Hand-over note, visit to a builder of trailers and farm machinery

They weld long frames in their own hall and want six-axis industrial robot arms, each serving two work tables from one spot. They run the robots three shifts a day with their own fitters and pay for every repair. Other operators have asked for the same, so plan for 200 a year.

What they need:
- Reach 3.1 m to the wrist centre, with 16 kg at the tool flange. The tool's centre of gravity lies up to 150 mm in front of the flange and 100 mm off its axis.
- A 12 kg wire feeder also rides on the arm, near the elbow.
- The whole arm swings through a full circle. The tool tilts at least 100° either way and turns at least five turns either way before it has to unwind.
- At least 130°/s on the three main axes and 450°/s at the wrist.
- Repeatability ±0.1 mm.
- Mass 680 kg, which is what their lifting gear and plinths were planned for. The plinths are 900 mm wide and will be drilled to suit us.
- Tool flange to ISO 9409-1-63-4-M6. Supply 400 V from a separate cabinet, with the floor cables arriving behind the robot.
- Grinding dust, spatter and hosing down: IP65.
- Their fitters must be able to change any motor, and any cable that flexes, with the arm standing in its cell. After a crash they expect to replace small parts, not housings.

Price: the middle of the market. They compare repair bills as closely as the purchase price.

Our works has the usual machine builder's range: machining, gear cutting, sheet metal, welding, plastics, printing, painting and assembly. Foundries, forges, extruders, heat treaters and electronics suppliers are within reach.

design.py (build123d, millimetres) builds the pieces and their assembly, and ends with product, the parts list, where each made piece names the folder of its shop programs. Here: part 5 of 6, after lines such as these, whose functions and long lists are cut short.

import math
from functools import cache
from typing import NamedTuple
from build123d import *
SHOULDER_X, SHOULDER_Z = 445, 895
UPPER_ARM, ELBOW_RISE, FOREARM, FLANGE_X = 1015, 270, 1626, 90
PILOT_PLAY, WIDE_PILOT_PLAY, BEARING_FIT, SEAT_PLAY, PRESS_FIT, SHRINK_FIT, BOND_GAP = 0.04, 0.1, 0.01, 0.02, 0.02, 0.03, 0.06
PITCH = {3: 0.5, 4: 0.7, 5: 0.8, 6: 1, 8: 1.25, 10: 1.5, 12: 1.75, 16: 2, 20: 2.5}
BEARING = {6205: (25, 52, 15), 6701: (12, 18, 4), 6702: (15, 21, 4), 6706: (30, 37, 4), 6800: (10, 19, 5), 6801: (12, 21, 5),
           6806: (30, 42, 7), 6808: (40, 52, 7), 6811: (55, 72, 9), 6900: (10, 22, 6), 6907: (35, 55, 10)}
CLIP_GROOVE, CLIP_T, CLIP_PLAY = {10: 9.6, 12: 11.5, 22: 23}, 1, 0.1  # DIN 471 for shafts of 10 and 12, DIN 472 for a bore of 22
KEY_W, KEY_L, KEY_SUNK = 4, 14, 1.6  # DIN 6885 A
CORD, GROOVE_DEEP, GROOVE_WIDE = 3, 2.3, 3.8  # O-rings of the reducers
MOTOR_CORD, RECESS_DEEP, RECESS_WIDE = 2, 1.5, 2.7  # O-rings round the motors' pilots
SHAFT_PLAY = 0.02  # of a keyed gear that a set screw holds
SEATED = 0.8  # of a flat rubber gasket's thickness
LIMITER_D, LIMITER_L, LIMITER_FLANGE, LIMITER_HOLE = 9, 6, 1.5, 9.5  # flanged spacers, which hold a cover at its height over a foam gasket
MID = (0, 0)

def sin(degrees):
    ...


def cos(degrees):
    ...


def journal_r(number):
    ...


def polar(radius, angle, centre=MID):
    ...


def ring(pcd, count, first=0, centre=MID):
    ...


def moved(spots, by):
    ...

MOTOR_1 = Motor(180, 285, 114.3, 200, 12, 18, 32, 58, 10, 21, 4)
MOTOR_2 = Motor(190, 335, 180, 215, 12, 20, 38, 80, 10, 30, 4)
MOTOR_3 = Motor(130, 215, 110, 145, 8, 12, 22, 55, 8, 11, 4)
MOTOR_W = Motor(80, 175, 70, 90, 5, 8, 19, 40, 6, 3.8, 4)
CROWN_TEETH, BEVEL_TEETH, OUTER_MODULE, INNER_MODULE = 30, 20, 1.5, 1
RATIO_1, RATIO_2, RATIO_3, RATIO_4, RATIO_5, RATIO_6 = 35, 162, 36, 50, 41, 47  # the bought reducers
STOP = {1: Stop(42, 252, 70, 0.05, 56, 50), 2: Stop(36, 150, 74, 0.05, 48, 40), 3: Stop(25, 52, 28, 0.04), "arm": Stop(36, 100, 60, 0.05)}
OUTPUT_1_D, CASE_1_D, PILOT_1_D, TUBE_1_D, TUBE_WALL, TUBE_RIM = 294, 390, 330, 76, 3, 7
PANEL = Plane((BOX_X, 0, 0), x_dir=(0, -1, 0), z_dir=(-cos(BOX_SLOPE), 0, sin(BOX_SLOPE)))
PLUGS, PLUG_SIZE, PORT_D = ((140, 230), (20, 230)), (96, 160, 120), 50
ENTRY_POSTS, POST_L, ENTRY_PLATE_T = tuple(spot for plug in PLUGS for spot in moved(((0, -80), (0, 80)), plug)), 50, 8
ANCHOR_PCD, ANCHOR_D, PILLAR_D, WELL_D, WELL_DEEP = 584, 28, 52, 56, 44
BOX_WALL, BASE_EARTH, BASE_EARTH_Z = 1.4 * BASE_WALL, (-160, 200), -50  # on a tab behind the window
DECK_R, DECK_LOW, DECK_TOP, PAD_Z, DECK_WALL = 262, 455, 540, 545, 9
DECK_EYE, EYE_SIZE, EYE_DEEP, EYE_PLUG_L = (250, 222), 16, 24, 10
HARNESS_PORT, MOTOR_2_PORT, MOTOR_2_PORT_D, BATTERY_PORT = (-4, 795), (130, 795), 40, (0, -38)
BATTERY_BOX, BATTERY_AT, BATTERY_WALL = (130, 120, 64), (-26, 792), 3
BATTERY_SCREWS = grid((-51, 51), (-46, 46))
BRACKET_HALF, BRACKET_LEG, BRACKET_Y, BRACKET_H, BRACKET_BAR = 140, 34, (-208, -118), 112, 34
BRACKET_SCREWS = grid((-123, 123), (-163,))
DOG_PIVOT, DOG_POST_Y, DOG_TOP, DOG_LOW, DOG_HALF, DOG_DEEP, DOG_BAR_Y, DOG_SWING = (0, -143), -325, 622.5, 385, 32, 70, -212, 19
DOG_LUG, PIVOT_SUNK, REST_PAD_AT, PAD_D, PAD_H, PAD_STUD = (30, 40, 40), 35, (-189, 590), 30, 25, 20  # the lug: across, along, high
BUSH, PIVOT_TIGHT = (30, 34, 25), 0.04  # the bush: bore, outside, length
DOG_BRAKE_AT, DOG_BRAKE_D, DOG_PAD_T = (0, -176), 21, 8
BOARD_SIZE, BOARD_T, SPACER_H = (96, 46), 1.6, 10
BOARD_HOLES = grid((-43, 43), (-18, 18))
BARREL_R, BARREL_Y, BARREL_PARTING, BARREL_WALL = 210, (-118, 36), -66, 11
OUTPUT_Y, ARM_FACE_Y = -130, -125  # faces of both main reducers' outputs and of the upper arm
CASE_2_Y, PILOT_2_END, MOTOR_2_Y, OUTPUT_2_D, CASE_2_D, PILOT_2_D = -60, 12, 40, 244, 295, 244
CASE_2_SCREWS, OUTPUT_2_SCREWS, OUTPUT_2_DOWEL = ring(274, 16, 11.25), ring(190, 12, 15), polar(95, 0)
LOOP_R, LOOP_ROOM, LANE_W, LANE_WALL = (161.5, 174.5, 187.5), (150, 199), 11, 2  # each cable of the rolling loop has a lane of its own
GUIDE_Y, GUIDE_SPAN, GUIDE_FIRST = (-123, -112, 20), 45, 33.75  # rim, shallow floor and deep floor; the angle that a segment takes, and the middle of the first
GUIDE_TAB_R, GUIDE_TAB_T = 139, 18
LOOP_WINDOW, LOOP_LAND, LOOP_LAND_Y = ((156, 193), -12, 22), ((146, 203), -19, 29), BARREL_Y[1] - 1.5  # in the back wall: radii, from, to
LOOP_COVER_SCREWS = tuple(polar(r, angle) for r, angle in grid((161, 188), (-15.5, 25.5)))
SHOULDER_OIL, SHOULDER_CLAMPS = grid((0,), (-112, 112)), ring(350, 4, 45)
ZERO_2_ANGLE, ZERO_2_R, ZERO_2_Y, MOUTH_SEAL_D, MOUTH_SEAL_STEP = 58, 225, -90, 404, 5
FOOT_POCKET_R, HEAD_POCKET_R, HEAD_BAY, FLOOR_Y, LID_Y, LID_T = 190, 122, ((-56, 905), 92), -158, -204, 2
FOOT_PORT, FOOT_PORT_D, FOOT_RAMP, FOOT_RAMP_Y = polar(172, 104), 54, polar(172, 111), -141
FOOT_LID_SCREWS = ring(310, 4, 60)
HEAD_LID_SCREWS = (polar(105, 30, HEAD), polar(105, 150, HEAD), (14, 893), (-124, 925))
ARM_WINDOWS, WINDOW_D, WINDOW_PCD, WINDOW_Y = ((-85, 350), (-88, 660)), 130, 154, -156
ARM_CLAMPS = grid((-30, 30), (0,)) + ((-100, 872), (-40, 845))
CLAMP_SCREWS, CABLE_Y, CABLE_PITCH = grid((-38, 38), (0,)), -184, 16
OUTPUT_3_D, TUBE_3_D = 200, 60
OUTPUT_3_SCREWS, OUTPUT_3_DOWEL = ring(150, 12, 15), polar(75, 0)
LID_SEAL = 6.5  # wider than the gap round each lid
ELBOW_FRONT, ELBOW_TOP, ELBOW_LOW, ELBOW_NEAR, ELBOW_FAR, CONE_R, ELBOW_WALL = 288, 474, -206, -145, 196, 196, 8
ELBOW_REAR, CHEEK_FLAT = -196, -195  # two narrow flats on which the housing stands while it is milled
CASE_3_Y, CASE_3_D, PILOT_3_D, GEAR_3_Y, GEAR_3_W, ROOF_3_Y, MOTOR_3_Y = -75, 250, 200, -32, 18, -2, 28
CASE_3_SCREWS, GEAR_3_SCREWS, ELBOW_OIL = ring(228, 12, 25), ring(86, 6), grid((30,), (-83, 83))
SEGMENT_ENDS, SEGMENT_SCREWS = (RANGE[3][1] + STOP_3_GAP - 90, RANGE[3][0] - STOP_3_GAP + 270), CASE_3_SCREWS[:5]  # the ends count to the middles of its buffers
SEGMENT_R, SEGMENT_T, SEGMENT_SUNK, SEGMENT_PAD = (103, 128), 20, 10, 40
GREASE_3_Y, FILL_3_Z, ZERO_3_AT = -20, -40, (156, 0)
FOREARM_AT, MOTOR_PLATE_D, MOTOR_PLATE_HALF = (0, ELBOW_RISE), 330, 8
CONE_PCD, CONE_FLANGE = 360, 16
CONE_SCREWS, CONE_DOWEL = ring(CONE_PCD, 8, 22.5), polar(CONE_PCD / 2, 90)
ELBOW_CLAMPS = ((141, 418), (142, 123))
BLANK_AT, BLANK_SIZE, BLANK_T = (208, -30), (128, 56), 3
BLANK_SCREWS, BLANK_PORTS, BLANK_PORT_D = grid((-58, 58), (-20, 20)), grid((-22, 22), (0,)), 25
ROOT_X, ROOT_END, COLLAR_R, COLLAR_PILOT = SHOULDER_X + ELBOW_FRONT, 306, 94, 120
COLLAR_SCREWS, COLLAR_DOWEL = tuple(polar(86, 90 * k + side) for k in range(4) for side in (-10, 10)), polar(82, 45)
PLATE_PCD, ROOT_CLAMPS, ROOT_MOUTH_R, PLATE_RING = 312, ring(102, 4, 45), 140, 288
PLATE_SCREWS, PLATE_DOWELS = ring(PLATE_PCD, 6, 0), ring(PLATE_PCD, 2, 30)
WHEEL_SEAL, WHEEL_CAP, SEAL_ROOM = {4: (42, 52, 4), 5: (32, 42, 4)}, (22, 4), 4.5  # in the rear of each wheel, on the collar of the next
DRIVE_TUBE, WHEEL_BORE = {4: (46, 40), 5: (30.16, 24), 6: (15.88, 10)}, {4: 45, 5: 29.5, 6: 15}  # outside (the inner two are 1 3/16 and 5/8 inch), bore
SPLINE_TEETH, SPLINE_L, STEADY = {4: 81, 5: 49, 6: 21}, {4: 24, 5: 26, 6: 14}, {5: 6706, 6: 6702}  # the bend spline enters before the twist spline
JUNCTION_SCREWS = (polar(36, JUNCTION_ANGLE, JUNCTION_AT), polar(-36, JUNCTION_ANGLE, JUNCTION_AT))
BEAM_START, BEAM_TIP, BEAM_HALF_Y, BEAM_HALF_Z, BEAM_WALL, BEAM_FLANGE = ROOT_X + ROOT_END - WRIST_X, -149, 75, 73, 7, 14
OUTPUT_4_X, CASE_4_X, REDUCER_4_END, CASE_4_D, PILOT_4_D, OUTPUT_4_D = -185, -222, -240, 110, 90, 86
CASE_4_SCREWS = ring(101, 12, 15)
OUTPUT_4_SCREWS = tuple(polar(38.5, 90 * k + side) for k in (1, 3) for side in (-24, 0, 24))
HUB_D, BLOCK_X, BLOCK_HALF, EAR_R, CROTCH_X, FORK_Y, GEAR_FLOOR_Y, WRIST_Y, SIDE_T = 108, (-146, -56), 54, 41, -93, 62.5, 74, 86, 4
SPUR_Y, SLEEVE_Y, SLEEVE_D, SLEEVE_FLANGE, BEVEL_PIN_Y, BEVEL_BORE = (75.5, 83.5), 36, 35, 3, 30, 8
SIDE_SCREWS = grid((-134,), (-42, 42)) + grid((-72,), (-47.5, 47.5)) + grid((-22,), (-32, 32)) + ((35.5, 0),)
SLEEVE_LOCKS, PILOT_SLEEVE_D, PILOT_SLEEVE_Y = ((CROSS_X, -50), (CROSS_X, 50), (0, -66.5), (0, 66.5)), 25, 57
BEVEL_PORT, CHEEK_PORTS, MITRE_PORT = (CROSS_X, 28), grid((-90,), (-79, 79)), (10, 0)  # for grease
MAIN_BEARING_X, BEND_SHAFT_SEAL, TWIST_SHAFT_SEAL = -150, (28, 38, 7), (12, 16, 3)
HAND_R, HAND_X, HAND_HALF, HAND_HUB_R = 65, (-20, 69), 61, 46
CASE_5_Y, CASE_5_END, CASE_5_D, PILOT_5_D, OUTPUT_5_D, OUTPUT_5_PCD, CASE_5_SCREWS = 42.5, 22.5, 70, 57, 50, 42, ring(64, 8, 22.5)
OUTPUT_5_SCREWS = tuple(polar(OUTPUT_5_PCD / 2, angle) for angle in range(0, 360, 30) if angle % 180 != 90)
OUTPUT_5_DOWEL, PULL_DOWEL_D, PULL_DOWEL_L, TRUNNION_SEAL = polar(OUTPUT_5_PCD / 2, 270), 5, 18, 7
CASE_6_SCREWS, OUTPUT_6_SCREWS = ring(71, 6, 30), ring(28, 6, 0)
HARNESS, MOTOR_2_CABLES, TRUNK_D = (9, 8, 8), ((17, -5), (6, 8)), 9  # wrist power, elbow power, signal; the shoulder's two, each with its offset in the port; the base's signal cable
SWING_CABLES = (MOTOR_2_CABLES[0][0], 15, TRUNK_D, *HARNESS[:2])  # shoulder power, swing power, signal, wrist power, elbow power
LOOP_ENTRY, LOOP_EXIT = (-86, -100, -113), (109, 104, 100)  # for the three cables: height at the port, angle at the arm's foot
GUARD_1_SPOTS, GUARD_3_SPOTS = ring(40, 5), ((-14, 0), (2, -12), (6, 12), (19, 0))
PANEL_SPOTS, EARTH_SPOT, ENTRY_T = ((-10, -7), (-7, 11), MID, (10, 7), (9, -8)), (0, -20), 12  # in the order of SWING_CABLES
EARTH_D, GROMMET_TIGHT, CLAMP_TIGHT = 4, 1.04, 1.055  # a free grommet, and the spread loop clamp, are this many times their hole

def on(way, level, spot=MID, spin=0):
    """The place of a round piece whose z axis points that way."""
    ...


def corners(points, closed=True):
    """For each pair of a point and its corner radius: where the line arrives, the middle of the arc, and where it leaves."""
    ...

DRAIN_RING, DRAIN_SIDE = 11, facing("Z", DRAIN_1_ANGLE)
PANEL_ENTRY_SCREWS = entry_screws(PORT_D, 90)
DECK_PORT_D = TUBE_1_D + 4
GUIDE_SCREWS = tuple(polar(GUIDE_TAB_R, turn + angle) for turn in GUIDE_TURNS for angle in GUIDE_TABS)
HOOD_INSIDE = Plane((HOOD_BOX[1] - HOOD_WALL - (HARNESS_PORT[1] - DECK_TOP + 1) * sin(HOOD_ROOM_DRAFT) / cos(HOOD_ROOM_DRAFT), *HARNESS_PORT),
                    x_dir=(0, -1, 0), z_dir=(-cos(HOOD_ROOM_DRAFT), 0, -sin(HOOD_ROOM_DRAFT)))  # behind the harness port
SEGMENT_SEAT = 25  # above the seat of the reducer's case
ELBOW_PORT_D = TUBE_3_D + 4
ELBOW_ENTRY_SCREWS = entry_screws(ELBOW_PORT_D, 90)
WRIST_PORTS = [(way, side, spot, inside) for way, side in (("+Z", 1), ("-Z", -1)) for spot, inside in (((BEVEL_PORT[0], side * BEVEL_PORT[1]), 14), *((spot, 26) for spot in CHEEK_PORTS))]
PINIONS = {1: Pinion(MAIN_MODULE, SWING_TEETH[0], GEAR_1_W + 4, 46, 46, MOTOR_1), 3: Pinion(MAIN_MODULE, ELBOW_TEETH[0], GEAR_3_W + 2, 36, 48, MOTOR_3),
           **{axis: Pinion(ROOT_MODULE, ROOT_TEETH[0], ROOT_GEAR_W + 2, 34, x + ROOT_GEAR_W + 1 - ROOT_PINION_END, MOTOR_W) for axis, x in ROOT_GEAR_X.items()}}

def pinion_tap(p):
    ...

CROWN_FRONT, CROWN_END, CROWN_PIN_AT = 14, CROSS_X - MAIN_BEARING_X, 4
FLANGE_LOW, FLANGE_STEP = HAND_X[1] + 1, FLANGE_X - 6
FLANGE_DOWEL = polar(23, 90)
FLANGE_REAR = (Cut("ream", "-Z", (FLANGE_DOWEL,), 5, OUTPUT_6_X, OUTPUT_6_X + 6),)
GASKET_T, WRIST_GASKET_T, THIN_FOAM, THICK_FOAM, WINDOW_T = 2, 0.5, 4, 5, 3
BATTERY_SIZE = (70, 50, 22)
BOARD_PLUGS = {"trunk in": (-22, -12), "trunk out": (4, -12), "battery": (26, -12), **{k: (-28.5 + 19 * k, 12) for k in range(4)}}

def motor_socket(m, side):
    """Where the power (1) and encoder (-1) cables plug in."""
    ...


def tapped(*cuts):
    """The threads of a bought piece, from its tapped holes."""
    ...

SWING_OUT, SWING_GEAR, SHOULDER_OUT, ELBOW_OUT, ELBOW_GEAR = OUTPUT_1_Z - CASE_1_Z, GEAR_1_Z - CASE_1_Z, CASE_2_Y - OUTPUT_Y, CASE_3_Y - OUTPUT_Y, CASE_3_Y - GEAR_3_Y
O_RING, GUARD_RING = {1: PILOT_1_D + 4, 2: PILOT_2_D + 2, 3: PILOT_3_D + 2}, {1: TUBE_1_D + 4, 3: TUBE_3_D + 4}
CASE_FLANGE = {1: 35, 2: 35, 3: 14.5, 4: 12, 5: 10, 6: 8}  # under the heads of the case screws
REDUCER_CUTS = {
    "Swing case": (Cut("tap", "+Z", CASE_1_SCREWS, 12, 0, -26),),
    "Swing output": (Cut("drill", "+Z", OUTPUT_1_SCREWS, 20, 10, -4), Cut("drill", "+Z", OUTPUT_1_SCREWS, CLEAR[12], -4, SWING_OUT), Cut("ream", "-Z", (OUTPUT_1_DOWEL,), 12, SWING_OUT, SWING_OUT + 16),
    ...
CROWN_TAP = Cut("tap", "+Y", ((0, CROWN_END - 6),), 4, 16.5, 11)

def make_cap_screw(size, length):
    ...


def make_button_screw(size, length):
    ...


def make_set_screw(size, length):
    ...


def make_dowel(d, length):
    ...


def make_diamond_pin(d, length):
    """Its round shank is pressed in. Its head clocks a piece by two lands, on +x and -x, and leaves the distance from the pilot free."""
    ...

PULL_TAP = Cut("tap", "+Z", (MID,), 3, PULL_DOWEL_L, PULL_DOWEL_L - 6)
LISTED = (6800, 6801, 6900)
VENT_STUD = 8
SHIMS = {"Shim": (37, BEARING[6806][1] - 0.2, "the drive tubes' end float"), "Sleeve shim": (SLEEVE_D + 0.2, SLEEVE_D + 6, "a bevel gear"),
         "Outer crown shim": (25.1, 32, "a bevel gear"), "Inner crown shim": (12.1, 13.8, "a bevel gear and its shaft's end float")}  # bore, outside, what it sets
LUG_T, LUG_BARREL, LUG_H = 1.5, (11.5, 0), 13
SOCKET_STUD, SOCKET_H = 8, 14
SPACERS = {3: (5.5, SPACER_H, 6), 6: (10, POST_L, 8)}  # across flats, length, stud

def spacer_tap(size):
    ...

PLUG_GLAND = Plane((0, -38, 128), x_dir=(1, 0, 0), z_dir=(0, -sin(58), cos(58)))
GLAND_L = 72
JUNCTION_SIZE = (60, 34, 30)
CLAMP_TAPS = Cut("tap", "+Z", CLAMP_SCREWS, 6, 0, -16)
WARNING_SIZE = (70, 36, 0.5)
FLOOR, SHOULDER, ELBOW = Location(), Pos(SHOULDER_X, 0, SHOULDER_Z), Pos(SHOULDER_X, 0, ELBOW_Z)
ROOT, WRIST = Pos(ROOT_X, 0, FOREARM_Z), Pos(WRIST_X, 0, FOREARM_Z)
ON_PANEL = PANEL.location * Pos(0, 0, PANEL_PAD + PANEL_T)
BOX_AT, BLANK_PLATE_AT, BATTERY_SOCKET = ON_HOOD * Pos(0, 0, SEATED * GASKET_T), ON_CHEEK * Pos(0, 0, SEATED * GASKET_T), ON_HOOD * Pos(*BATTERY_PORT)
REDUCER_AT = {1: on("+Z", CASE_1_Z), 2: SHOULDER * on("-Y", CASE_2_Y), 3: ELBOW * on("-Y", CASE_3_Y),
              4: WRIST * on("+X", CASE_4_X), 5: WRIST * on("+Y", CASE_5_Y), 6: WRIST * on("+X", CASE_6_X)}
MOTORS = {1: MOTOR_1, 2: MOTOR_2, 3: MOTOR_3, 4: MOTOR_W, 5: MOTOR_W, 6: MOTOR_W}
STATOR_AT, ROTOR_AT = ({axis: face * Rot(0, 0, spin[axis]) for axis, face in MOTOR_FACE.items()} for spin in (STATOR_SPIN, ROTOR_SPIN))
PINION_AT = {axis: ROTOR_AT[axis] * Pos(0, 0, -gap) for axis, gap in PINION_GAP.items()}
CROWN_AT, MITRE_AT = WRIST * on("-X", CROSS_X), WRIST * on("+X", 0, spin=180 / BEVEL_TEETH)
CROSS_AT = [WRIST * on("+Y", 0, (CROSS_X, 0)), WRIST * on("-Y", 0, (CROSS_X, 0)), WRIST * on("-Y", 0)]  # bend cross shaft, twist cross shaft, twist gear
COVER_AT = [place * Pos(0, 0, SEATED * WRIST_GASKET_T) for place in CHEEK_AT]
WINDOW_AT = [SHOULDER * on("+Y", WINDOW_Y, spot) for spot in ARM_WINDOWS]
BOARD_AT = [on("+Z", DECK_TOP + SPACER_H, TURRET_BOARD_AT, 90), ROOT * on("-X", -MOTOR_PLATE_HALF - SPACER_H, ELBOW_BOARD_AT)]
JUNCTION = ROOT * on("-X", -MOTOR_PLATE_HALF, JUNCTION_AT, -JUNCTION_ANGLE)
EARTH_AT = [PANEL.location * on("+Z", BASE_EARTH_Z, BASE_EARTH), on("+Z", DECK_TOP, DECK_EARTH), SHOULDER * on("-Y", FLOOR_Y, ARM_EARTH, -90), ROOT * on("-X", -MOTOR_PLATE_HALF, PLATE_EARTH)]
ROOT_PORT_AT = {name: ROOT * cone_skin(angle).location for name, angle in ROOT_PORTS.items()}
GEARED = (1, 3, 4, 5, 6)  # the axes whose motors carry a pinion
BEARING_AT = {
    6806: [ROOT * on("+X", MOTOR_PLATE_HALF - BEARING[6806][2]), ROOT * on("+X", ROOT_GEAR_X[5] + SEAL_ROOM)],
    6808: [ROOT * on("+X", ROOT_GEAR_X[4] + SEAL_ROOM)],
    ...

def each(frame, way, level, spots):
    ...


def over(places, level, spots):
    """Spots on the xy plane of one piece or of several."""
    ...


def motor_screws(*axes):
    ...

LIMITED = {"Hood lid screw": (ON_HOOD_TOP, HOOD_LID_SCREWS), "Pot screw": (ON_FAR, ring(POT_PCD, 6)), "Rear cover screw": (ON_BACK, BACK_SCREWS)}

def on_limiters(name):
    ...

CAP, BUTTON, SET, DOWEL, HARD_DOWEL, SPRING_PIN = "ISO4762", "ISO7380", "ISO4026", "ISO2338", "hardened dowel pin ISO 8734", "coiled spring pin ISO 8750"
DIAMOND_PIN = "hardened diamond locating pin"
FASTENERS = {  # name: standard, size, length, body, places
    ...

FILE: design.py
    "Hood entry screw": (CAP, 6, 20, "turret", over(HOOD_INSIDE.location, ENTRY_T, PANEL_ENTRY_SCREWS)),
    "Battery box screw": (CAP, 5, 10, "turret", over(BOX_AT, BATTERY_WALL, BATTERY_SCREWS)),
    "Hood lid screw": (BUTTON, 6, 16, "turret", on_limiters("Hood lid screw")),
    "Dog pivot": (HARD_DOWEL, BUSH[0], 130, "turret", each(FLOOR, "+Z", PAD_Z - PIVOT_SUNK, [DOG_PIVOT])),
    "Bracket screw": (CAP, 16, 100, "turret", each(FLOOR, "+Z", PAD_Z + BRACKET_H - BRACKET_BAR, BRACKET_SCREWS)),
    "Shoulder case screw": (CAP, 12, 60, "turret", over(REDUCER_AT[2], CASE_FLANGE[2], CASE_2_SCREWS)),
    "Guide screw": (BUTTON, 5, 25, "turret", over(REDUCER_AT[2], CASE_FLANGE[2] + GUIDE_TAB_T, GUIDE_SCREWS)),
    "Loop cover screw": (BUTTON, 6, 12, "turret", each(SHOULDER, "+Y", LOOP_LAND_Y + WINDOW_T, LOOP_COVER_SCREWS)),
    "Shoulder motor screw": (CAP, 12, 35, "turret", motor_screws(2)),
    "Shoulder plug": (SET, 8, 8, "turret", each(SHOULDER, "+Y", MOTOR_2_Y, SHOULDER_OIL) + each(SHOULDER, "+Y", BARREL_Y[1], SHOULDER_CLAMPS)),
    "Shoulder dowel": (DOWEL, 12, 30, "upper arm", over(REDUCER_AT[2], SHOULDER_OUT - 16, [OUTPUT_2_DOWEL])),
    "Shoulder output screw": (CAP, 16, 50, "upper arm", each(SHOULDER, "-Y", FLOOR_Y + 1.5, OUTPUT_2_SCREWS)),
    "Elbow dowel": (DOWEL, 12, 30, "upper arm", each(ELBOW, "-Y", OUTPUT_Y + 16, [OUTPUT_3_DOWEL])),
    "Elbow output screw": (CAP, 12, 45, "upper arm", each(ELBOW, "-Y", FLOOR_Y + 1.5, OUTPUT_3_SCREWS)),
    "Arm plug": (SET, 8, 8, "upper arm", each(SHOULDER, "-Y", FLOOR_Y - 2, ARM_CLAMPS)),
    "Lid screw": (BUTTON, 6, 12, "upper arm", each(SHOULDER, "-Y", LID_Y - LID_T, FOOT_LID_SCREWS + HEAD_LID_SCREWS)),
    "Clamp screw": (BUTTON, 6, 16, "upper arm", over(WINDOW_AT, WINDOW_T, CLAMP_SCREWS)),
    "Window screw": (BUTTON, 6, 12, "upper arm", over(WINDOW_AT, WINDOW_T, ring(WINDOW_PCD, 4, 45))),
    "Elbow wheel screw": (CAP, 6, 30, "elbow input", each(ELBOW, "+Y", GEAR_3_Y + GEAR_3_W, GEAR_3_SCREWS)),
    "Elbow case screw": (CAP, 10, 35, "elbow", over(REDUCER_AT[3], CASE_FLANGE[3], CASE_3_SCREWS[len(SEGMENT_SCREWS):])),
    "Segment screw": (CAP, 10, 55, "elbow", over(REDUCER_AT[3], SEGMENT_SEAT + SEGMENT_T - SEGMENT_SUNK, SEGMENT_SCREWS)),
    "Elbow motor screw": (CAP, 8, 30, "elbow", motor_screws(3)),
    "Elbow plug": (SET, 8, 8, "elbow", each(ELBOW, "+Y", MOTOR_3_Y - 4, ELBOW_OIL)),
    "Elbow grease plug": (SET, 12, 12, "elbow", each(ELBOW, "-Z", ELBOW_LOW + 1, [(0, GREASE_3_Y)]) + each(ELBOW, "-X", ELBOW_REAR + 1, [(GREASE_3_Y, FILL_3_Z)])),
    "Elbow entry screw": (CAP, 6, 22, "elbow", each(ELBOW, "+Y", MOTOR_3_Y + ENTRY_T, ELBOW_ENTRY_SCREWS)),
    "Front plug": (SET, 8, 8, "elbow", each(ELBOW, "+X", ELBOW_FRONT - 7, ELBOW_CLAMPS)),
    "Pot screw": (BUTTON, 6, 16, "elbow", on_limiters("Pot screw")),
    "Rear cover screw": (BUTTON, 6, 16, "elbow", on_limiters("Rear cover screw")),
    "Blanking screw": (BUTTON, 4, 10, "elbow", over(BLANK_PLATE_AT, BLANK_T, BLANK_SCREWS)),
    "Root plug": (SET, 8, 8, "elbow", each(ROOT, "-X", 98, ROOT_CLAMPS)),
    "Cone plug": (SET, 8, 8, "elbow", [ROOT_PORT_AT[name] * Pos(0, 0, -0.5) for name in ("level", "drain")]),
    "Plate dowel": (DOWEL, 6, 20, "elbow", each(ROOT, "-X", MOTOR_PLATE_HALF + 12, PLATE_DOWELS)),
    "Plate screw": (CAP, 6, 25, "elbow", each(ROOT, "-X", -MOTOR_PLATE_HALF, PLATE_SCREWS)),
    "Wrist motor screw": (CAP, 5, 16, "elbow", motor_screws(4, 5, 6)),
    "Elbow board screw": (CAP, 3, 6, "elbow", over(BOARD_AT[1], BOARD_T, BOARD_HOLES)),
    "Junction screw": (CAP, 5, 12, "elbow", each(ROOT, "-X", -MOTOR_PLATE_HALF - 4, JUNCTION_SCREWS)),
    "Cone dowel": (DOWEL, 8, 24, "elbow", each(ROOT, "+X", -12, [CONE_DOWEL])),
    "Cone screw": (CAP, 10, 40, "elbow", each(ROOT, "+X", CONE_FLANGE, CONE_SCREWS)),
    "Collar dowel": (DOWEL, 8, 24, "elbow", each(ROOT, "+X", ROOT_END - 12, [COLLAR_DOWEL])),
    "Collar screw": (CAP, 8, 30, "elbow", each(WRIST, "+X", BEAM_START + BEAM_FLANGE, COLLAR_SCREWS)),
    "Roll case screw": (CAP, 4, 20, "elbow", over(REDUCER_AT[4], CASE_FLANGE[4], CASE_4_SCREWS)),
    "Roll output screw": (CAP, 5, 40, "wrist", each(WRIST, "+X", OUTPUT_4_X + 30, OUTPUT_4_SCREWS)),
    "Sleeve lock": (SET, 5, 12, "wrist", [WRIST * on("+Z", (d - SEAT_PLAY) / 2 + 12, spot) for d, spot in zip((SLEEVE_D,) * 3 + (PILOT_SLEEVE_D,), SLEEVE_LOCKS)]),
    "Wrist plug": (SET, 6, 6, "wrist", [WRIST * on(way, side * (BLOCK_HALF - 0.5), spot) for way, side, spot, _ in WRIST_PORTS]),
    "Bend output screw": (CAP, 4, 16, "wrist", each(WRIST, "+Y", GEAR_FLOOR_Y - 4.5, OUTPUT_5_SCREWS)),
    "Far cover screw": (BUTTON, 4, 12, "wrist", over(COVER_AT[0], SIDE_T, SIDE_SCREWS)),
    "Near cover screw": (BUTTON, 4, 12, "wrist", over(COVER_AT[1], SIDE_T, SIDE_SCREWS)),
    "Hand plug": (SET, 6, 6, "hand", each(WRIST, "+Z", HAND_R - 0.5, [MITRE_PORT]) + each(WRIST, "-Z", 0.5 - HAND_R, [MITRE_PORT])),
    "Bend case screw": (CAP, 3, 16, "hand", over(REDUCER_AT[5], CASE_FLANGE[5], CASE_5_SCREWS)),
    "Twist case screw": (CAP, 4, 16, "hand", over(REDUCER_AT[6], CASE_FLANGE[6], CASE_6_SCREWS)),
    "Flange dowel": (DIAMOND_PIN, 5, 10, "flange", each(WRIST, "-X", FLANGE_REAR[0].end, [FLANGE_DOWEL])),
    "Flange screw": (CAP, 5, 16, "flange", each(WRIST, "+X", FLANGE_STEP - 5.5, OUTPUT_6_SCREWS)),
    "Crown screw": (SET, 4, 4, "bend shaft", each(CROWN_AT, "+Y", journal_r(6205) + 4, CROWN_TAP.spots)),
    "Pinion screw": (SET, 6, 6, None, [PINION_AT[axis] * on("+Y", (MOTORS[axis].shaft - SHAFT_PLAY) / 2 + 6, *pinion_tap(PINIONS[axis]).spots) for axis in GEARED]),
    "Earth screw": (CAP, 6, 10, None, over(EARTH_AT, LUG_T, [MID])),
    "Gear pin": (SPRING_PIN, 3, 14, None, [place * on("+X", -7, (0, BEVEL_PIN_Y)) for place in (*CROSS_AT, MITRE_AT)] + [CROWN_AT * on("+X", -7, (0, CROWN_PIN_AT))]),
}


def fitted(name):
    standard, size, length, _, places = FASTENERS[name]
    piece = {CAP: make_cap_screw, BUTTON: make_button_screw, SET: make_set_screw, DIAMOND_PIN: make_diamond_pin}.get(standard, make_dowel)(size, length)
    return [place * piece for place in places]


def rings(make, number):
    return [place * make(number) for place in BEARING_AT[number]]


def copies(name, *numbers):
    """The names of these copies, or of all copies of a fastener."""
    return [f"{name}-{k}" for k in numbers or range(1, len(FASTENERS[name][-1]) + 1)]


def single(*names):
    return [f"{name}-1" for name in names]


def bearing(number, k=1):
    return [f"Inner ring {number}-{k}", f"Outer ring {number}-{k}"]


def earthing(k):
    return [f"Earth lug-{k}", f"Earth screw-{k}"]


def limiters(name):
    names = [screw for screw, (_, spots) in LIMITED.items() for _ in spots]
    return [f"Limiter-{k}" for k, screw in enumerate(names, 1) if screw == name]

AXES = {1: "Swing", 2: "Shoulder", 3: "Elbow", 4: "Roll", 5: "Bend", 6: "Twist"}


def motor(axis, parts=("stator", "brake", "encoder", "rotor")):
    return [f"{AXES[axis]} {part}-1" if axis < 4 else f"Wrist {part}-{axis - 3}" for part in parts]


def reducer(axis):
    return single(*(f"{AXES[axis]} {part}" for part in ("case", "output", "input")))


def spot_in(place, *local):
    return (place * Pos(*local)).position


def way_in(place, *local):
    return spot_in(place, *local) - place.position


def rounded(vector, digits=2):
    return [round(v, digits) + 0.0 for v in vector]


BEND_RADIUS, FLOOR_CABLE_D, FLOOR_CABLE_END = 3.3, 45, -1155  # the radius in diameters
LOOP_Y, LOOP_TURN, EXIT_BEND, SLACK_Z = GUIDE_Y[2] - HARNESS[0] / 2, 313, 30, (60, 80, 100, 140, 120)
LOOP_BEND = (GUIDE_Y[2] - ARM_FACE_Y - HARNESS[0]) / 2  # 68: 7.5 diameters of the thickest cable


def run(body, d, *points, radius=None):
    """Stations along straight stretches and the bends between them."""
    points = [Vector(p) for p in points]
    ways = [(b - a).normalized() for a, b in zip(points, points[1:])]
    bends = corners([(p, radius or BEND_RADIUS * d) for p in points], closed=False)[1:-1]
    stations = [(points[0], ways[0])]
    for (arrive, middle, leave), before, after in zip(bends, ways, ways[1:]):
        stations += [(arrive, before), (middle, (before + after).normalized()), (leave, after)]
    return [[body, rounded(p), rounded(way, 3)] for p, way in stations + [(points[-1], ways[-1])]]


def socket(axis, side, back=0):
    """A motor's power (1) or encoder (-1) socket, or the point so far in front of it."""
    x, y, z = motor_socket(MOTORS[axis], side)
    return spot_in(STATOR_AT[axis], x, y, z + (back if axis > 3 else -back))


def board_plug(board, name, above=0):
    return spot_in(BOARD_AT[board], *BOARD_PLUGS[name], BOARD_T + above)


def from_base(k):
    """From a base connector through its cable entry, and in a slack loop up to the guard tube: a metre of it twists."""
    plug, spot = PLUGS[PANEL_SPOTS[k] == MID], GUARD_1_SPOTS[k]
    start, inside = (spot_in(ON_PANEL, *moved([plug], PANEL_SPOTS[k])[0], z) for z in (0, -135))
    low = SLACK_Z[k]
    return run("base", SWING_CABLES[k], start, inside, (-300, (inside.Y + spot[1]) / 2, low), (*spot, low), (*spot, 260))


def shoulder_loop(k):
    """The loop that rolls round the shoulder reducer: one leg lies on the guide's deep floor, the other on the arm's face, with which it moves."""
    r, moving_y = LOOP_R[k], LOOP_Y - 2 * LOOP_BEND
    station = lambda body, angle, y, round_way, y_way: [body, rounded(spot_in(SHOULDER, r * cos(angle), y, r * sin(angle))), rounded((-round_way * sin(angle), y_way, round_way * cos(angle)), 3)]
    swept = math.degrees(LOOP_BEND / r)
    stations = [station("turret", angle, LOOP_Y, 1, 0) for angle in range(LOOP_TURN - 60, LOOP_TURN, 15)]
    stations += [station("turret" if turn < 90 else "upper arm", LOOP_TURN + swept * sin(turn), LOOP_Y - LOOP_BEND * (1 - cos(turn)), cos(turn), -sin(turn)) for turn in (0, 45, 90, 135, 180)]
    stations += [station("upper arm", angle, moving_y, -1, 0) for angle in range(LOOP_TURN - 15, 130, -15)]
    return stations + [station("upper arm", LOOP_EXIT[k] + math.degrees(EXIT_BEND / r) * (1 - sin(turn)), moving_y - EXIT_BEND * (1 - cos(turn)), -cos(turn), -sin(turn)) for turn in (0, 45)]


def to_elbow(k, lead_in, lead_out):
    """From under the hood, round the shoulder, up the arm and through the elbow reducer."""
    d, r, side = HARNESS[k], LOOP_R[k], k - 1
    entry = 180 + math.degrees(math.asin(-LOOP_ENTRY[k] / r)) + 9
    touch = Vector(r * cos(entry), HARNESS_PORT[0], r * sin(entry))
    onward = Vector(-sin(entry), 0, cos(entry))
    corner = touch + onward * ((LOOP_ENTRY[k] - touch.Z) / onward.Z)
    x, z = polar(r, LOOP_EXIT[k])
    (x1, z1), (x2, z2) = moved(ARM_WINDOWS, (CABLE_PITCH * side, 0))
    bay, (gx, gz) = HEAD_BAY[0][0] + 14 * side, GUARD_3_SPOTS[k]
    arm = [(x, LOOP_Y - 2 * LOOP_BEND - EXIT_BEND, z), (x, CABLE_Y, z), (x + 4 * side, CABLE_Y, 250), (x1, CABLE_Y, z1 - 32), (x1, CABLE_Y, z1 + 40), (x2, CABLE_Y, z2 - 40), (x2, CABLE_Y, z2 + 30),
           (bay, CABLE_Y, 765), (bay, CABLE_Y, 865), (gx, CABLE_Y, UPPER_ARM + gz), (gx, OUTPUT_Y, UPPER_ARM + gz)]
    return (run("turret", d, *lead_in, (150, HARNESS_PORT[0], SHOULDER_Z + LOOP_ENTRY[k]), SHOULDER.position + corner, SHOULDER.position + touch) + shoulder_loop(k)
            + run("upper arm", d, *(spot_in(SHOULDER, *p) for p in arm), radius=EXIT_BEND) + run("elbow", d, spot_in(ELBOW, gx, MOTOR_3_Y, gz), *lead_out))


def cables():
    elbow, top = lambda *p: spot_in(ELBOW, *p), PAD_Z
    (shoulder_spot, swing_spot, signal_spot, wrist_spot, elbow_spot), (shoulder_d, swing_d, *_) = GUARD_1_SPOTS, SWING_CABLES
    terminal = lambda k, above=0: spot_in(JUNCTION, 14 * k - 21, 0, JUNCTION_SIZE[2] + above)
    port = lambda x, aside: (x, MOTOR_2_PORT[0] + aside, MOTOR_2_PORT[1] - aside)
    (_, power_aside), (_, signal_aside) = MOTOR_2_CABLES
    lug = lambda k, above=0: spot_in(EARTH_AT[k], *LUG_BARREL, LUG_H + above)
    cell = lambda pole, *places: [spot_in(BATTERY_SOCKET, -pole, y, z) for y, z in places]
    cell_top = SEATED * GASKET_T + BATTERY_SIZE[2]
    power = [
        (swing_d, from_base(1) + run("turret", swing_d, (*swing_spot, top), (*swing_spot, 610), socket(1, 1, 45), socket(1, 1))),
        (shoulder_d, from_base(0) + run("turret", shoulder_d, (*shoulder_spot, top), (*shoulder_spot, 600), (122, 30, 690), port(125, power_aside), port(265, power_aside), socket(2, 1, 80), socket(2, 1))),
        (HARNESS[0], from_base(3) + to_elbow(0, [(*wrist_spot, top), (*wrist_spot, SHOULDER_Z + LOOP_ENTRY[0])], [elbow(-14, 100, 0), elbow(-5, 115, 150), terminal(0, 110), terminal(0)])),
        (HARNESS[1], from_base(4) + to_elbow(1, [(*elbow_spot, top), (*elbow_spot, SHOULDER_Z + LOOP_ENTRY[1])], [elbow(2, 66, -12), socket(3, 1, 30), socket(3, 1)])),
        *((6, run("elbow", 6, terminal(k), terminal(k, 157 + back), socket(axis, 1, back), socket(axis, 1))) for k, axis, back in ((1, 4, 32), (2, 6, 58), (3, 5, 32)))]
    signal = [
        (TRUNK_D, from_base(2) + run("turret", TRUNK_D, (*signal_spot, top), (*signal_spot, 640), board_plug(0, "trunk in", 90), board_plug(0, "trunk in"))),
        (HARNESS[2], to_elbow(2, [board_plug(0, "trunk out"), board_plug(0, "trunk out", 230), (70, -45, SHOULDER_Z + LOOP_ENTRY[2])],
                     [elbow(6, 72, 12), elbow(6, 80, 150), elbow(125, 140, 395), board_plug(1, "trunk in", 70), board_plug(1, "trunk in")])),
        (6, run("turret", 6, board_plug(0, 3), board_plug(0, 3, 120), socket(1, -1, 50), socket(1, -1))),
        (6, run("turret", 6, board_plug(0, 0), board_plug(0, 0, 50), (140, -70, 600), (150, 60, 690), port(150, signal_aside), port(275, signal_aside), socket(2, -1, 50), socket(2, -1))),
        (6, run("elbow", 6, board_plug(1, 3), board_plug(1, 3, 110), elbow(110, 160, 350), elbow(-40, 150, 120), elbow(-35, 110, -18), socket(3, -1, 50), socket(3, -1))),
        *((6, run("elbow", 6, board_plug(1, k), board_plug(1, k, 175 + back), socket(axis, -1, back), socket(axis, -1))) for k, axis, back in ((0, 6, 24), (1, 4, 44), (2, 5, 24))),
        *((2, run("turret", 2, board_plug(0, "battery") + (0, pole, 0), *cell(pole, (0, -40), (0, -SOCKET_STUD)))) for pole in (-1.1, 1.1)),
        *((2, run("turret", 2, *cell(pole, (0, SOCKET_H), (0, 38), (20, 38), (20, cell_top)))) for pole in (-1.1, 1.1))]
    earth_terminal, (x, z) = lambda side, above=0: spot_in(JUNCTION, -24, 11 * side, JUNCTION_SIZE[2] + above), GUARD_3_SPOTS[-1]
    earth = [
        (EARTH_D, run("base", EARTH_D, *(spot_in(ON_PANEL, *moved(PLUGS, EARTH_SPOT)[0], z) for z in (0, -110)), *(spot_in(PANEL.location, -90, BASE_EARTH[1], z) for z in (-100, BASE_EARTH_Z + LUG_H + 20)),
                      lug(0, 20), lug(0))),
        (EARTH_D, run("turret", EARTH_D, *(spot_in(STATOR_AT[1], MOTOR_1.frame / 2 + 16, y, 215) for y in (34, 70)), lug(1, 90), lug(1))),
        (EARTH_D, run("upper arm", EARTH_D, lug(2), lug(2, 18), elbow(-40, -190, 50), elbow(x, -190, z), elbow(x, OUTPUT_Y, z))
         + run("elbow", EARTH_D, elbow(x, MOTOR_3_Y, z), elbow(x, 56, z), elbow(x, 56, 125), elbow(170, 103, 150), earth_terminal(1, 50), earth_terminal(1))),
        (EARTH_D, run("elbow", EARTH_D, earth_terminal(-1), earth_terminal(-1, 25), lug(3, 42), lug(3)))]
    floor = []
    for place in over(ON_PANEL, 0, PLUGS):
        start, way = spot_in(place * PLUG_GLAND.location, 0, 0, GLAND_L), way_in(place * PLUG_GLAND.location, 0, 0, 1)
        low = start + way * ((FLOOR_CABLE_D - start.Z) / way.Z)
        floor.append((FLOOR_CABLE_D, run("base", FLOOR_CABLE_D, start, low, (FLOOR_CABLE_END, low.Y, low.Z), radius=220)))
    return [{"d": d, "finish": finish, "through": through} for kind, finish in ((power, "orange rubber"), (signal, "green rubber"), (earth, "yellow rubber"), (floor, "#3a3b3e rubber")) for d, through in kind]


# ---------------------------------------------------------------- the product's lists
PAINT, DARK, STEEL, BLACK = "#e2e4e8 paint", "#46484c paint", "steel", "#2c2d30 plastic"
IRON, CAST_ALLOY, BAR_ALLOY, SHEET_ALLOY, GEAR_STEEL = "ductile iron", "aluminium A356", "aluminium 6061-T6", "aluminium 5052-H32", "case-hardening steel 16MnCr5"
# The iron is EN-GJS-500-7, stress-relieved, and the A356 is aged to T6; the foundry does both, and no step lists them
MADE = {
    (IRON, PAINT): ("Base", "Turret deck", "Shoulder housing", "Stop dog", "Upper arm"),
    (CAST_ALLOY, PAINT): ("Motor hood", "Elbow housing", "Forearm root", "Forearm"),
    (CAST_ALLOY, DARK): ("Tilting housing",),
    (BAR_ALLOY, DARK): ("Wrist body",),
    (BAR_ALLOY, "aluminium"): ("Motor plate",),
    (GEAR_STEEL, STEEL): ("Swing wheel", "Swing pinion", "Elbow wheel", "Elbow pinion", "Roll pinion", "Bend pinion", "Twist pinion", "Roll wheel", "Bend wheel", "Twist wheel",
                          "Cross shaft", "Idler", "Bend gear", "Twist gear"),
    ("alloy steel 42CrMo4", STEEL): ("Bend shaft", "Twist shaft"),
    ("steel C45", STEEL): ("Swing guard", "Elbow guard", "Bearing sleeve", "Idler pin", "Pilot sleeve"),
    ("steel C45", "nickel"): ("Tool flange",),
    ("structural steel S355", STEEL): ("Roll tube", "Bend tube", "Twist tube"),
    ("mild steel S235", PAINT): ("Stop bracket",),
    (SHEET_ALLOY, PAINT): ("Connector panel", "Hood lid", "Foot lid", "Head lid", "Window cover", "Loop cover"),
    (SHEET_ALLOY, DARK): ("Wrist cover",),
    (SHEET_ALLOY, "#1e1f21 paint"): ("Blanking plate",),
    ("aluminium 1050-H14", PAINT): ("Motor pot",),
    ("ABS", "#e2e4e8 plastic"): ("Rear cover",),
    ("ABS", "#46484c plastic"): ("Battery box",),
    ("rubber NBR", "black rubber"): ("Battery gasket", "Blanking gasket", "Wrist gasket"),
    ("FR4", "green plastic"): ("Encoder board",),
    ("foam", "black rubber"): ("Panel gasket", "Hood gasket", "Rear gasket", "Pot gasket"),  # closed-cell EPDM
    ("alloy steel 42CrMo4", "blackened steel"): ("Arm stop pin", "Elbow stop pin"),
    ("structural steel S355", "blackened steel"): ("Swing stop pin", "Shoulder stop pin"),
    ("structural steel S355", DARK): ("Stop segment",),
    ("stainless steel 304", STEEL): ("Twist shim",),
    (SHEET_ALLOY, "aluminium"): ("Entry plate",),
    ("PA12", "white plastic"): ("Deep guide", "End guide"),
    ("acetal (POM)", "white plastic"): ("Shallow guide",),
    ("spring steel", STEEL): ("Dog spring",),
    ("PA6", BLACK): ("Elbow buffer",),
}
MOTOR_NAMES = {"Swing": (MOTOR_1, "4.5 kW, 18 N m (45 peak), 4500 rpm, pilot h6"), "Shoulder": (MOTOR_2, "7 kW, 30 N m (70 peak), 4500 rpm"),
               "Elbow": (MOTOR_3, "3 kW, 10 N m (28 peak), 4500 rpm"), "Wrist": (MOTOR_W, "750 W, 2.4 N m (7.2 peak), 6000 rpm")}
MOTOR_SHARES = {"stator": 0.58, "brake": 0.15, "encoder": 0.04, "rotor": 0.23}
REDUCERS = {  # what is bought; kg of case, output and input
    "Swing": (f"hollow cycloidal reducer {RATIO_1}:1 with main bearing, 2550 N m (6370 peak), tilting moment 12700 N m, pilot h6", (27, 35, 6)),
    "Shoulder": (f"cycloidal reducer {RATIO_2}:1 with main bearing, 4400 N m", (16, 27, 1.2)),
    "Elbow": (f"hollow cycloidal reducer {RATIO_3}:1 with main bearing, 1200 N m", (7.5, 11.5, 2)),
    "Roll": (f"hollow strain wave reducer size 25, {RATIO_4}:1, with crossed-roller bearing and splined input shaft, 51 N m (127 peak)", (0.75, 0.7, 0.25)),
    "Bend": (f"compact cycloidal reducer {RATIO_5}:1 with output and input bearings and splined input, 50 N m (100 peak)", (0.5, 0.4, 0.07)),
    "Twist": (f"compact cycloidal reducer {RATIO_6}:1 with output and input bearings and input shaft, 37 N m (74 peak)", (0.5, 0.33, 0.018))}
SEALS = {"Swing seal": (TUBE_1_D, 95, 12), "Elbow seal": (TUBE_3_D, 75, 8), "Root seal": (BEARING[6811][0], 68, 8), "Trunnion seal": (SLEEVE_D, BEARING[6907][1], TRUNNION_SEAL),
         "Roll wheel seal": WHEEL_SEAL[4], "Bend wheel seal": WHEEL_SEAL[5], "Bend shaft seal": BEND_SHAFT_SEAL, "Twist shaft seal": TWIST_SHAFT_SEAL}


def stud(size, length):
    return {"male": True, "d": size, "pitch": PITCH[size], "from": (0, 0, 0), "to": (0, 0, -length)}


def bought(name, material, finish, grams=None, threads=()):
    return {"bought": name, "material": material, "finish": finish, **({"grams": round(grams)} if grams else {}), **({"threads": list(threads)} if threads else {})}


def piece_list():
    pieces = {name: {"folder": name.lower().replace(" ", "_"), "material": material, "finish": finish} for (material, finish), names in MADE.items() for name in names}
    for name, (standard, size, length, *_) in FASTENERS.items():
        sold, material = f"{standard} {'M' * (standard in (CAP, BUTTON, SET))}{size}x{length}", {HARD_DOWEL: "bearing steel 100Cr6", DIAMOND_PIN: "bearing steel 100Cr6", SPRING_PIN: "spring steel"}.get(standard)
        pieces[name] = bought(sold, material, STEEL) if material else {"bought": sold}
    for name, (m, power) in MOTOR_NAMES.items():
        sold = f"AC servo motor 400 V {power}, frame {m.frame}, with shaft seal, 24 V brake and multi-turn absolute encoder"
        pieces |= {f"{name} {part}": bought(sold, "steel", STEEL if part == "rotor" else DARK, 1000 * m.kg * share) for part, share in MOTOR_SHARES.items()}
    for name, (sold, masses) in REDUCERS.items():
        for part, kg in zip(("case", "output", "input"), masses):
            pieces[f"{name} {part}"] = bought(sold, "steel", "blackened steel", 1000 * kg, tapped(*REDUCER_CUTS.get(f"{name} {part}", ())))
    for number, (bore, outside, width) in BEARING.items():
        entry = {"bought": f"BEARING {number}"} if number in LISTED else bought(f"sealed ball bearing {number}, {bore} x {outside} x {width}", "bearing steel 100Cr6", STEEL)
        pieces |= {f"{side} ring {number}": entry for side in ("Inner", "Outer")}
    pieces |= {name: bought("rotary shaft lip seal FKM {} x {} x {}".format(*sizes), "rubber FKM", "black rubber") for name, sizes in SEALS.items()}
    pieces |= {f"{AXES[axis]} O-ring": {"bought": f"ORING {bore}x{CORD}"} for axis, bore in O_RING.items()}
    pieces |= {f"{AXES[axis]} guard O-ring": {"bought": f"ORING {bore}x{CORD}"} for axis, bore in GUARD_RING.items()}
    pieces |= {f"{name} motor O-ring": {"bought": f"ORING {round(m.pilot)}x{MOTOR_CORD}"} for name, (m, _) in MOTOR_NAMES.items()}
    pieces |= {name: bought("shim ring {} x {}, picked from 0.1 to 1 to set {}".format(*sizes), "spring steel", STEEL) for name, sizes in SHIMS.items()}
    clips = {"Circlip": "471 12", "Pin circlip": "471 10", "Idler circlip": "472 22"}
    pieces |= {name: bought(f"circlip DIN {size} x {CLIP_T}", "spring steel", "blackened steel") | {"flexible": True} for name, size in clips.items()}
    pieces |= {f"{AXES[axis]} buffer": bought(f"polyurethane sleeve 95 Shore A for a pin of {stop.d}, {stop.sleeve} x {stop.sleeve_length}", "TPU", BLACK) for axis, stop in STOP.items() if stop.sleeve}
    pieces |= {f"{AXES[axis]} steady ring": bought(f"rubber bearing ring for a {number} in a bore of {DRIVE_TUBE[axis - 1][1]}", "rubber NBR", "black rubber") for axis, number in STEADY.items()}
    pieces |= {f"{name} lid seal": bought(f"self-adhesive edge seal of closed-cell EPDM, {LID_SEAL} wide, cut to length", "foam", "#b4b7bc rubber") for name in ("Foot", "Head")}
    entries = {"Power": (PORT_D, 5), "Signal": (PORT_D, 1), "Hood": (PORT_D, 3), "Deck": (DECK_PORT_D, 5), "Elbow": (ELBOW_PORT_D, 4)}
    pieces |= {f"{name} entry": bought("split cable entry IP66 with rubber inserts and strain relief, for a hole of {}, {}-way".format(*sizes), "PA6", BLACK) for name, sizes in entries.items()}
    bevels = {"Outer crown": (OUTER_MODULE, CROWN_TEETH, "1.5:1"), "Outer bevel": (OUTER_MODULE, BEVEL_TEETH, "1.5:1"), "Inner crown": (INNER_MODULE, CROWN_TEETH, "1.5:1"),
              "Inner bevel": (INNER_MODULE, BEVEL_TEETH, "1.5:1"), "Mitre gear": (OUTER_MODULE, BEVEL_TEETH, "1:1")}
    pieces |= {name: bought("hardened bevel gear, module {}, {} teeth, for {}".format(*sizes), "steel", STEEL) for name, sizes in bevels.items()}
    pieces["Outer crown"]["threads"] = tapped(CROWN_TAP)
    return pieces | {
        "Key": bought(f"parallel key DIN 6885 A {KEY_W} x {KEY_W} x {KEY_L}", "steel C45", STEEL),
        "Bend dowel": bought(f"hardened pull dowel DIN 7979 D {PULL_DOWEL_D} x {PULL_DOWEL_L}, tapped M3", "bearing steel 100Cr6", STEEL, threads=tapped(PULL_TAP)),
        "Wheel cap": bought("sealing end cap {} x {}, rubber on a steel cup".format(*WHEEL_CAP), "rubber NBR", "black rubber"),
        "Eye plug": bought(f"flush screw plug M{EYE_SIZE}", "PA6", "#e2e4e8 plastic", threads=[stud(EYE_SIZE, EYE_PLUG_L)]),
        "Breather": bought("screw-in breather M8 with an oil-tight membrane, IP67", "stainless steel 304", STEEL, threads=[stud(8, VENT_STUD)]),
        "Plate O-ring": {"bought": f"ORING {PLATE_RING}x{CORD}"},
        "Harness grommet": bought(f"split sealing grommet for a hole of {PORT_D} and three cables", "rubber EPDM", "black rubber"),
        "Motor grommet": bought(f"split sealing grommet for a hole of {MOTOR_2_PORT_D} and two cables", "rubber EPDM", "black rubber"),
        "Loop clamp": bought(f"split compression seal with strain relief, for a hole of {FOOT_PORT_D} and three cables", "rubber EPDM", "black rubber"),
        "Dog pad": bought(f"friction pad of brake lining, for a bore of {DOG_BRAKE_D}, {DOG_PAD_T} thick", "bakelite", "brown plastic"),
        "Mouth seal": bought(f"axial lip seal for a shaft of {MOUTH_SEAL_D}", "rubber NBR", "black rubber"),
        "Drain O-ring": {"bought": f"ORING {DRAIN_RING}x{MOTOR_CORD}"},
        "Anchor cap": bought(f"flush cap for a hole of {WELL_D}", "TPE", "#e2e4e8 plastic"),
        "Dog bush": bought("wrapped bronze bush CuSn8 {} x {} x {}".format(*BUSH), "phosphor bronze", "bronze"),
        "Rest pad": bought(f"hardened rest pad {PAD_D} x {PAD_H} with stud M8", "steel C45", "blackened steel", threads=[stud(8, PAD_STUD)]),
        "Limiter": bought(f"flanged spacer bush for M6, {LIMITER_D} x {LIMITER_L}", "stainless steel 304", STEEL),
        "Warning plate": bought("self-adhesive warning plate {} x {} x {}, printed: prop or sling arm and tool before a motor comes out, its brake comes with it; shoulder 2700 N m, elbow 820 N m".format(*WARNING_SIZE),
                                SHEET_ALLOY, "#f2c200 paint"),
        "Earth lug": bought("angled ring lug M6 for 4 mm2, with toothed face", "copper", "copper"),
        "Battery socket": bought("keyed panel socket M8 with two poles, IP67, and its plug", "brass C360", "nickel", threads=[stud(8, SOCKET_STUD)]),
        "Spacer": bought(f"hexagon spacer M3 x {SPACER_H}, male and female", "brass C360", "brass", threads=[stud(3, SPACERS[3][2]), *tapped(spacer_tap(3))]),
        "Entry post": bought(f"hexagon spacer M6 x {POST_L}, male and female", "steel", "zinc steel", threads=[stud(6, SPACERS[6][2]), *tapped(spacer_tap(6))]),
        "Base connector": bought("heavy-duty connector 500 V 40 A, IP65, with hood and gland", "aluminium A380", DARK, 1500),
        "Junction block": bought("covered terminal block 500 V 16 A for three motors, their brakes and earth", "PA6", BLACK, 110),
        "Harness clamp": bought("split cable clamp with rubber inlay, for three cables", "PA6", BLACK, 110, tapped(CLAMP_TAPS)),
        "Battery": bought("encoder backup battery 3.6 V 7 Ah, primary, with fuse and protection diode, and two leads", "steel", "blue plastic", 110)}


STATOR_PARTS = ("stator", "brake", "encoder")
BODIES = {
    "base": single("Base", "Swing output", "Swing guard", "Swing guard O-ring", "Swing stop pin", "Swing buffer", "Drain O-ring", "Power entry", "Signal entry", "Entry plate")
    + copies("Entry post", 1, 2, 3, 4) + copies("Anchor cap", 1, 2, 3, 4) + earthing(1),
    "turret": single("Turret deck", "Shoulder housing", "Swing case", "Swing O-ring", "Swing seal", "Motor hood", "Battery box", "Battery gasket", "Battery", "Battery socket", "Harness grommet", "Motor grommet",
                     "Hood lid", "Hood gasket", "Encoder board", "Stop bracket", "Shoulder case", "Shoulder O-ring", "Swing motor O-ring", "Shoulder motor O-ring", "Deck entry",
                     "Hood entry", "End guide", "Loop cover", "Eye plug", "Warning plate") + copies("Shallow guide", 1, 2, 3, 4, 5) + copies("Deep guide", 1, 2)
    + motor(1, STATOR_PARTS) + motor(2, STATOR_PARTS) + copies("Spacer", 1, 2, 3, 4) + copies("Rest pad", 1, 2) + copies("Shoulder stop pin", 1, 2) + copies("Shoulder buffer", 1, 2)
    + earthing(2) + limiters("Hood lid screw"),
    "swing input": single("Swing input", "Swing wheel"),
    "swing rotor": single("Swing rotor", "Swing pinion", "Pinion screw"),
    "stop dog": single("Stop dog", "Dog spring", "Dog pad") + copies("Dog bush", 1, 2),
    "shoulder rotor": single("Shoulder rotor", "Shoulder input"),
    "upper arm": single("Upper arm", "Shoulder output", "Elbow output", "Elbow guard", "Elbow guard O-ring", "Loop clamp", "Mouth seal", "Foot lid", "Head lid", "Foot lid seal", "Head lid seal",
                        "Arm stop pin", "Elbow stop pin")
    + copies("Window cover", 1, 2) + copies("Harness clamp", 1, 2) + copies("Eye plug", 2, 3) + earthing(3),
    "elbow": single("Elbow housing", "Elbow case", "Elbow O-ring", "Elbow seal", "Motor pot", "Rear cover", "Blanking plate", "Forearm root", "Root seal", "Motor plate", "Junction block", "Forearm",
                    "Roll case", "Outer ring 6806", "Shim", "Stop segment", "Elbow motor O-ring", "Pot gasket", "Rear gasket", "Blanking gasket", "Elbow entry", "Plate O-ring", "Breather")
    + copies("Wrist motor O-ring", 1, 2, 3) + copies("Elbow buffer", 1, 2) + copies("Warning plate", 2, 3) + [part for axis in (3, 4, 5, 6) for part in motor(axis, STATOR_PARTS)]
    + earthing(4) + limiters("Pot screw") + limiters("Rear cover screw") + copies("Outer ring 6811", 1, 2) + copies("Spacer", 5, 6, 7, 8) + copies("Encoder board", 2),
    "elbow input": single("Elbow input", "Elbow wheel"),
    "elbow rotor": ["Elbow rotor-1", "Elbow pinion-1", "Pinion screw-2"],
    "roll rotor": ["Wrist rotor-1", "Roll pinion-1", "Pinion screw-3"],
    "bend rotor": ["Wrist rotor-2", "Bend pinion-1", "Pinion screw-4"],
    "twist rotor": ["Wrist rotor-3", "Twist pinion-1", "Pinion screw-5"],
    "roll shaft": single("Roll wheel", "Roll tube", "Roll input", "Key", "Outer ring 6808", "Outer ring 6706", "Bend steady ring", "Roll wheel seal") + copies("Inner ring 6811", 1, 2),
    "bend shaft": single("Bend wheel", "Bend tube", "Bend shaft", "Outer crown", "Inner ring 6808", "Inner ring 6706", "Outer ring 6702", "Twist steady ring",
                         "Bend wheel seal", "Twist shaft seal", "Outer crown shim")
    + copies("Key", 2, 4) + copies("Outer ring 6806", 2) + copies("Inner ring 6205", 1, 2) + copies("Outer ring 6701", 1, 2),
    "twist shaft": single("Twist wheel", "Twist tube", "Twist shaft", "Inner crown", "Circlip", "Inner ring 6702", "Wheel cap")
    + copies("Inner crown shim", 1, 2) + copies("Key", 3) + copies("Inner ring 6806", 1, 2) + copies("Inner ring 6701", 1, 2) + copies("Gear pin", 5),
    "wrist": single("Wrist body", "Roll output", "Bend output", "Inner ring 6907", "Pilot sleeve", "Outer ring 6800", "Bend dowel", "Bend shaft seal")
    + copies("Bearing sleeve", 1, 2, 3) + copies("Sleeve shim", 1, 2, 3) + copies("Idler pin", 1, 2) + copies("Pin circlip", 1, 2) + copies("Wrist cover", 1, 2) + copies("Wrist gasket", 1, 2)
    + copies("Outer ring 6205", 1, 2) + copies("Outer ring 6801", *range(1, 8)) + copies("Inner ring 6900", 1, 2),
    "bend cross shaft": single("Cross shaft", "Outer bevel", "Gear pin") + copies("Inner ring 6801", 1, 2),
    "twist cross shaft": ["Cross shaft-2", "Inner bevel-1", "Gear pin-2"] + copies("Inner ring 6801", 3, 4),
    "bend idler": ["Idler-1", "Outer ring 6900-1", "Idler circlip-1"],
    "twist idler": ["Idler-2", "Outer ring 6900-2", "Idler circlip-2"],
    "bend input": single("Bend gear", "Bend input", "Inner ring 6800") + copies("Inner ring 6801", 7),
    "twist gear": ["Twist gear-1", "Mitre gear-1", "Gear pin-3"] + copies("Inner ring 6801", 5, 6),
    "hand": single("Tilting housing", "Bend case", "Twist case", "Outer ring 6907", "Trunnion seal", "Twist shim"),
    "twist input": ["Twist input-1", "Mitre gear-2", "Gear pin-4"],
    "flange": single("Tool flange", "Twist output"),
}
PRESSED = [
    ("Swing stop pin-1", "Base-1"), ("Swing dowel-1", "Swing output-1"), ("Foot dowel-1", "Turret deck-1"), ("Foot dowel-2", "Turret deck-1"), ("Dog pivot-1", "Turret deck-1"), ("Swing seal-1", "Turret deck-1"),
    ("Dog bush-1", "Stop dog-1"), ("Dog bush-2", "Stop dog-1"), ("Shoulder dowel-1", "Shoulder output-1"), ("Arm stop pin-1", "Upper arm-1"), ("Mouth seal-1", "Upper arm-1"),
    ("Elbow stop pin-1", "Upper arm-1"), ("Elbow dowel-1", "Elbow output-1"), ("Elbow seal-1", "Elbow housing-1"), ("Cone dowel-1", "Elbow housing-1"), ("Root seal-1", "Forearm root-1"),
    ("Collar dowel-1", "Forearm root-1"), ("Inner ring 6808-1", "Bend wheel-1"), *((cap, "Base-1") for cap in copies("Anchor cap", 1, 2, 3, 4)),
    *((f"{part}-{k}", seat) for k in (1, 2) for part, seat in (("Inner ring 6806", "Twist wheel-1"), ("Inner ring 6811", "Roll wheel-1"), ("Inner ring 6205", "Bend shaft-1"),
                                                            ("Outer ring 6205", "Wrist body-1"), ("Inner ring 6701", "Twist shaft-1"), ("Idler pin", "Wrist body-1"),
                                                            ("Outer ring 6900", f"Idler-{k}"), ("Plate dowel", "Forearm root-1"))),
    *(single(seal, seat) for seal, seat in (("Roll wheel seal", "Roll wheel"), ("Bend wheel seal", "Bend wheel"), ("Wheel cap", "Twist wheel"), ("Bend shaft seal", "Roll output"), ("Twist shaft seal", "Bend shaft"))),
    *(pair for axis, number in STEADY.items() for pair in (single(f"Inner ring {number}", f"{AXES[axis]} tube"), single(f"{AXES[axis]} steady ring", f"{AXES[axis - 1]} tube"))),
    *((f"Inner ring 6801-{k + 1}", ("Cross shaft-1", "Cross shaft-2", "Twist gear-1", "Bend gear-1")[k // 2]) for k in range(7)), ("Inner ring 6800-1", "Bend gear-1"),
    *((f"Gear pin-{k + 1}", shaft) for k, shaft in enumerate(("Cross shaft-1", "Cross shaft-2", "Twist gear-1", "Twist input-1", "Twist shaft-1"))),
    ("Outer ring 6907-1", "Tilting housing-1"), ("Trunnion seal-1", "Tilting housing-1"), ("Bend dowel-1", "Wrist body-1"), ("Flange dowel-1", "Tool flange-1"),
    *(pair for k in (1, 2) for pair in ((f"Shoulder stop pin-{k}", "Shoulder housing-1"), (f"Shoulder buffer-{k}", f"Shoulder stop pin-{k}"))),
    ("Swing guard-1", "Base-1"), ("Elbow guard-1", "Upper arm-1"), ("Swing buffer-1", "Swing stop pin-1"), ("Harness grommet-1", "Motor hood-1"), ("Motor grommet-1", "Motor hood-1"), ("Loop clamp-1", "Upper arm-1")]
SNAPPED = [("Circlip-1", "Twist shaft-1"), *(single(f"{AXES[axis]} steady ring", f"Outer ring {number}") for axis, number in STEADY.items()),
           *((f"{clip}-{k}", f"{seat}-{k}") for k in (1, 2) for clip, seat in (("Pin circlip", "Idler pin"), ("Idler circlip", "Idler")))]
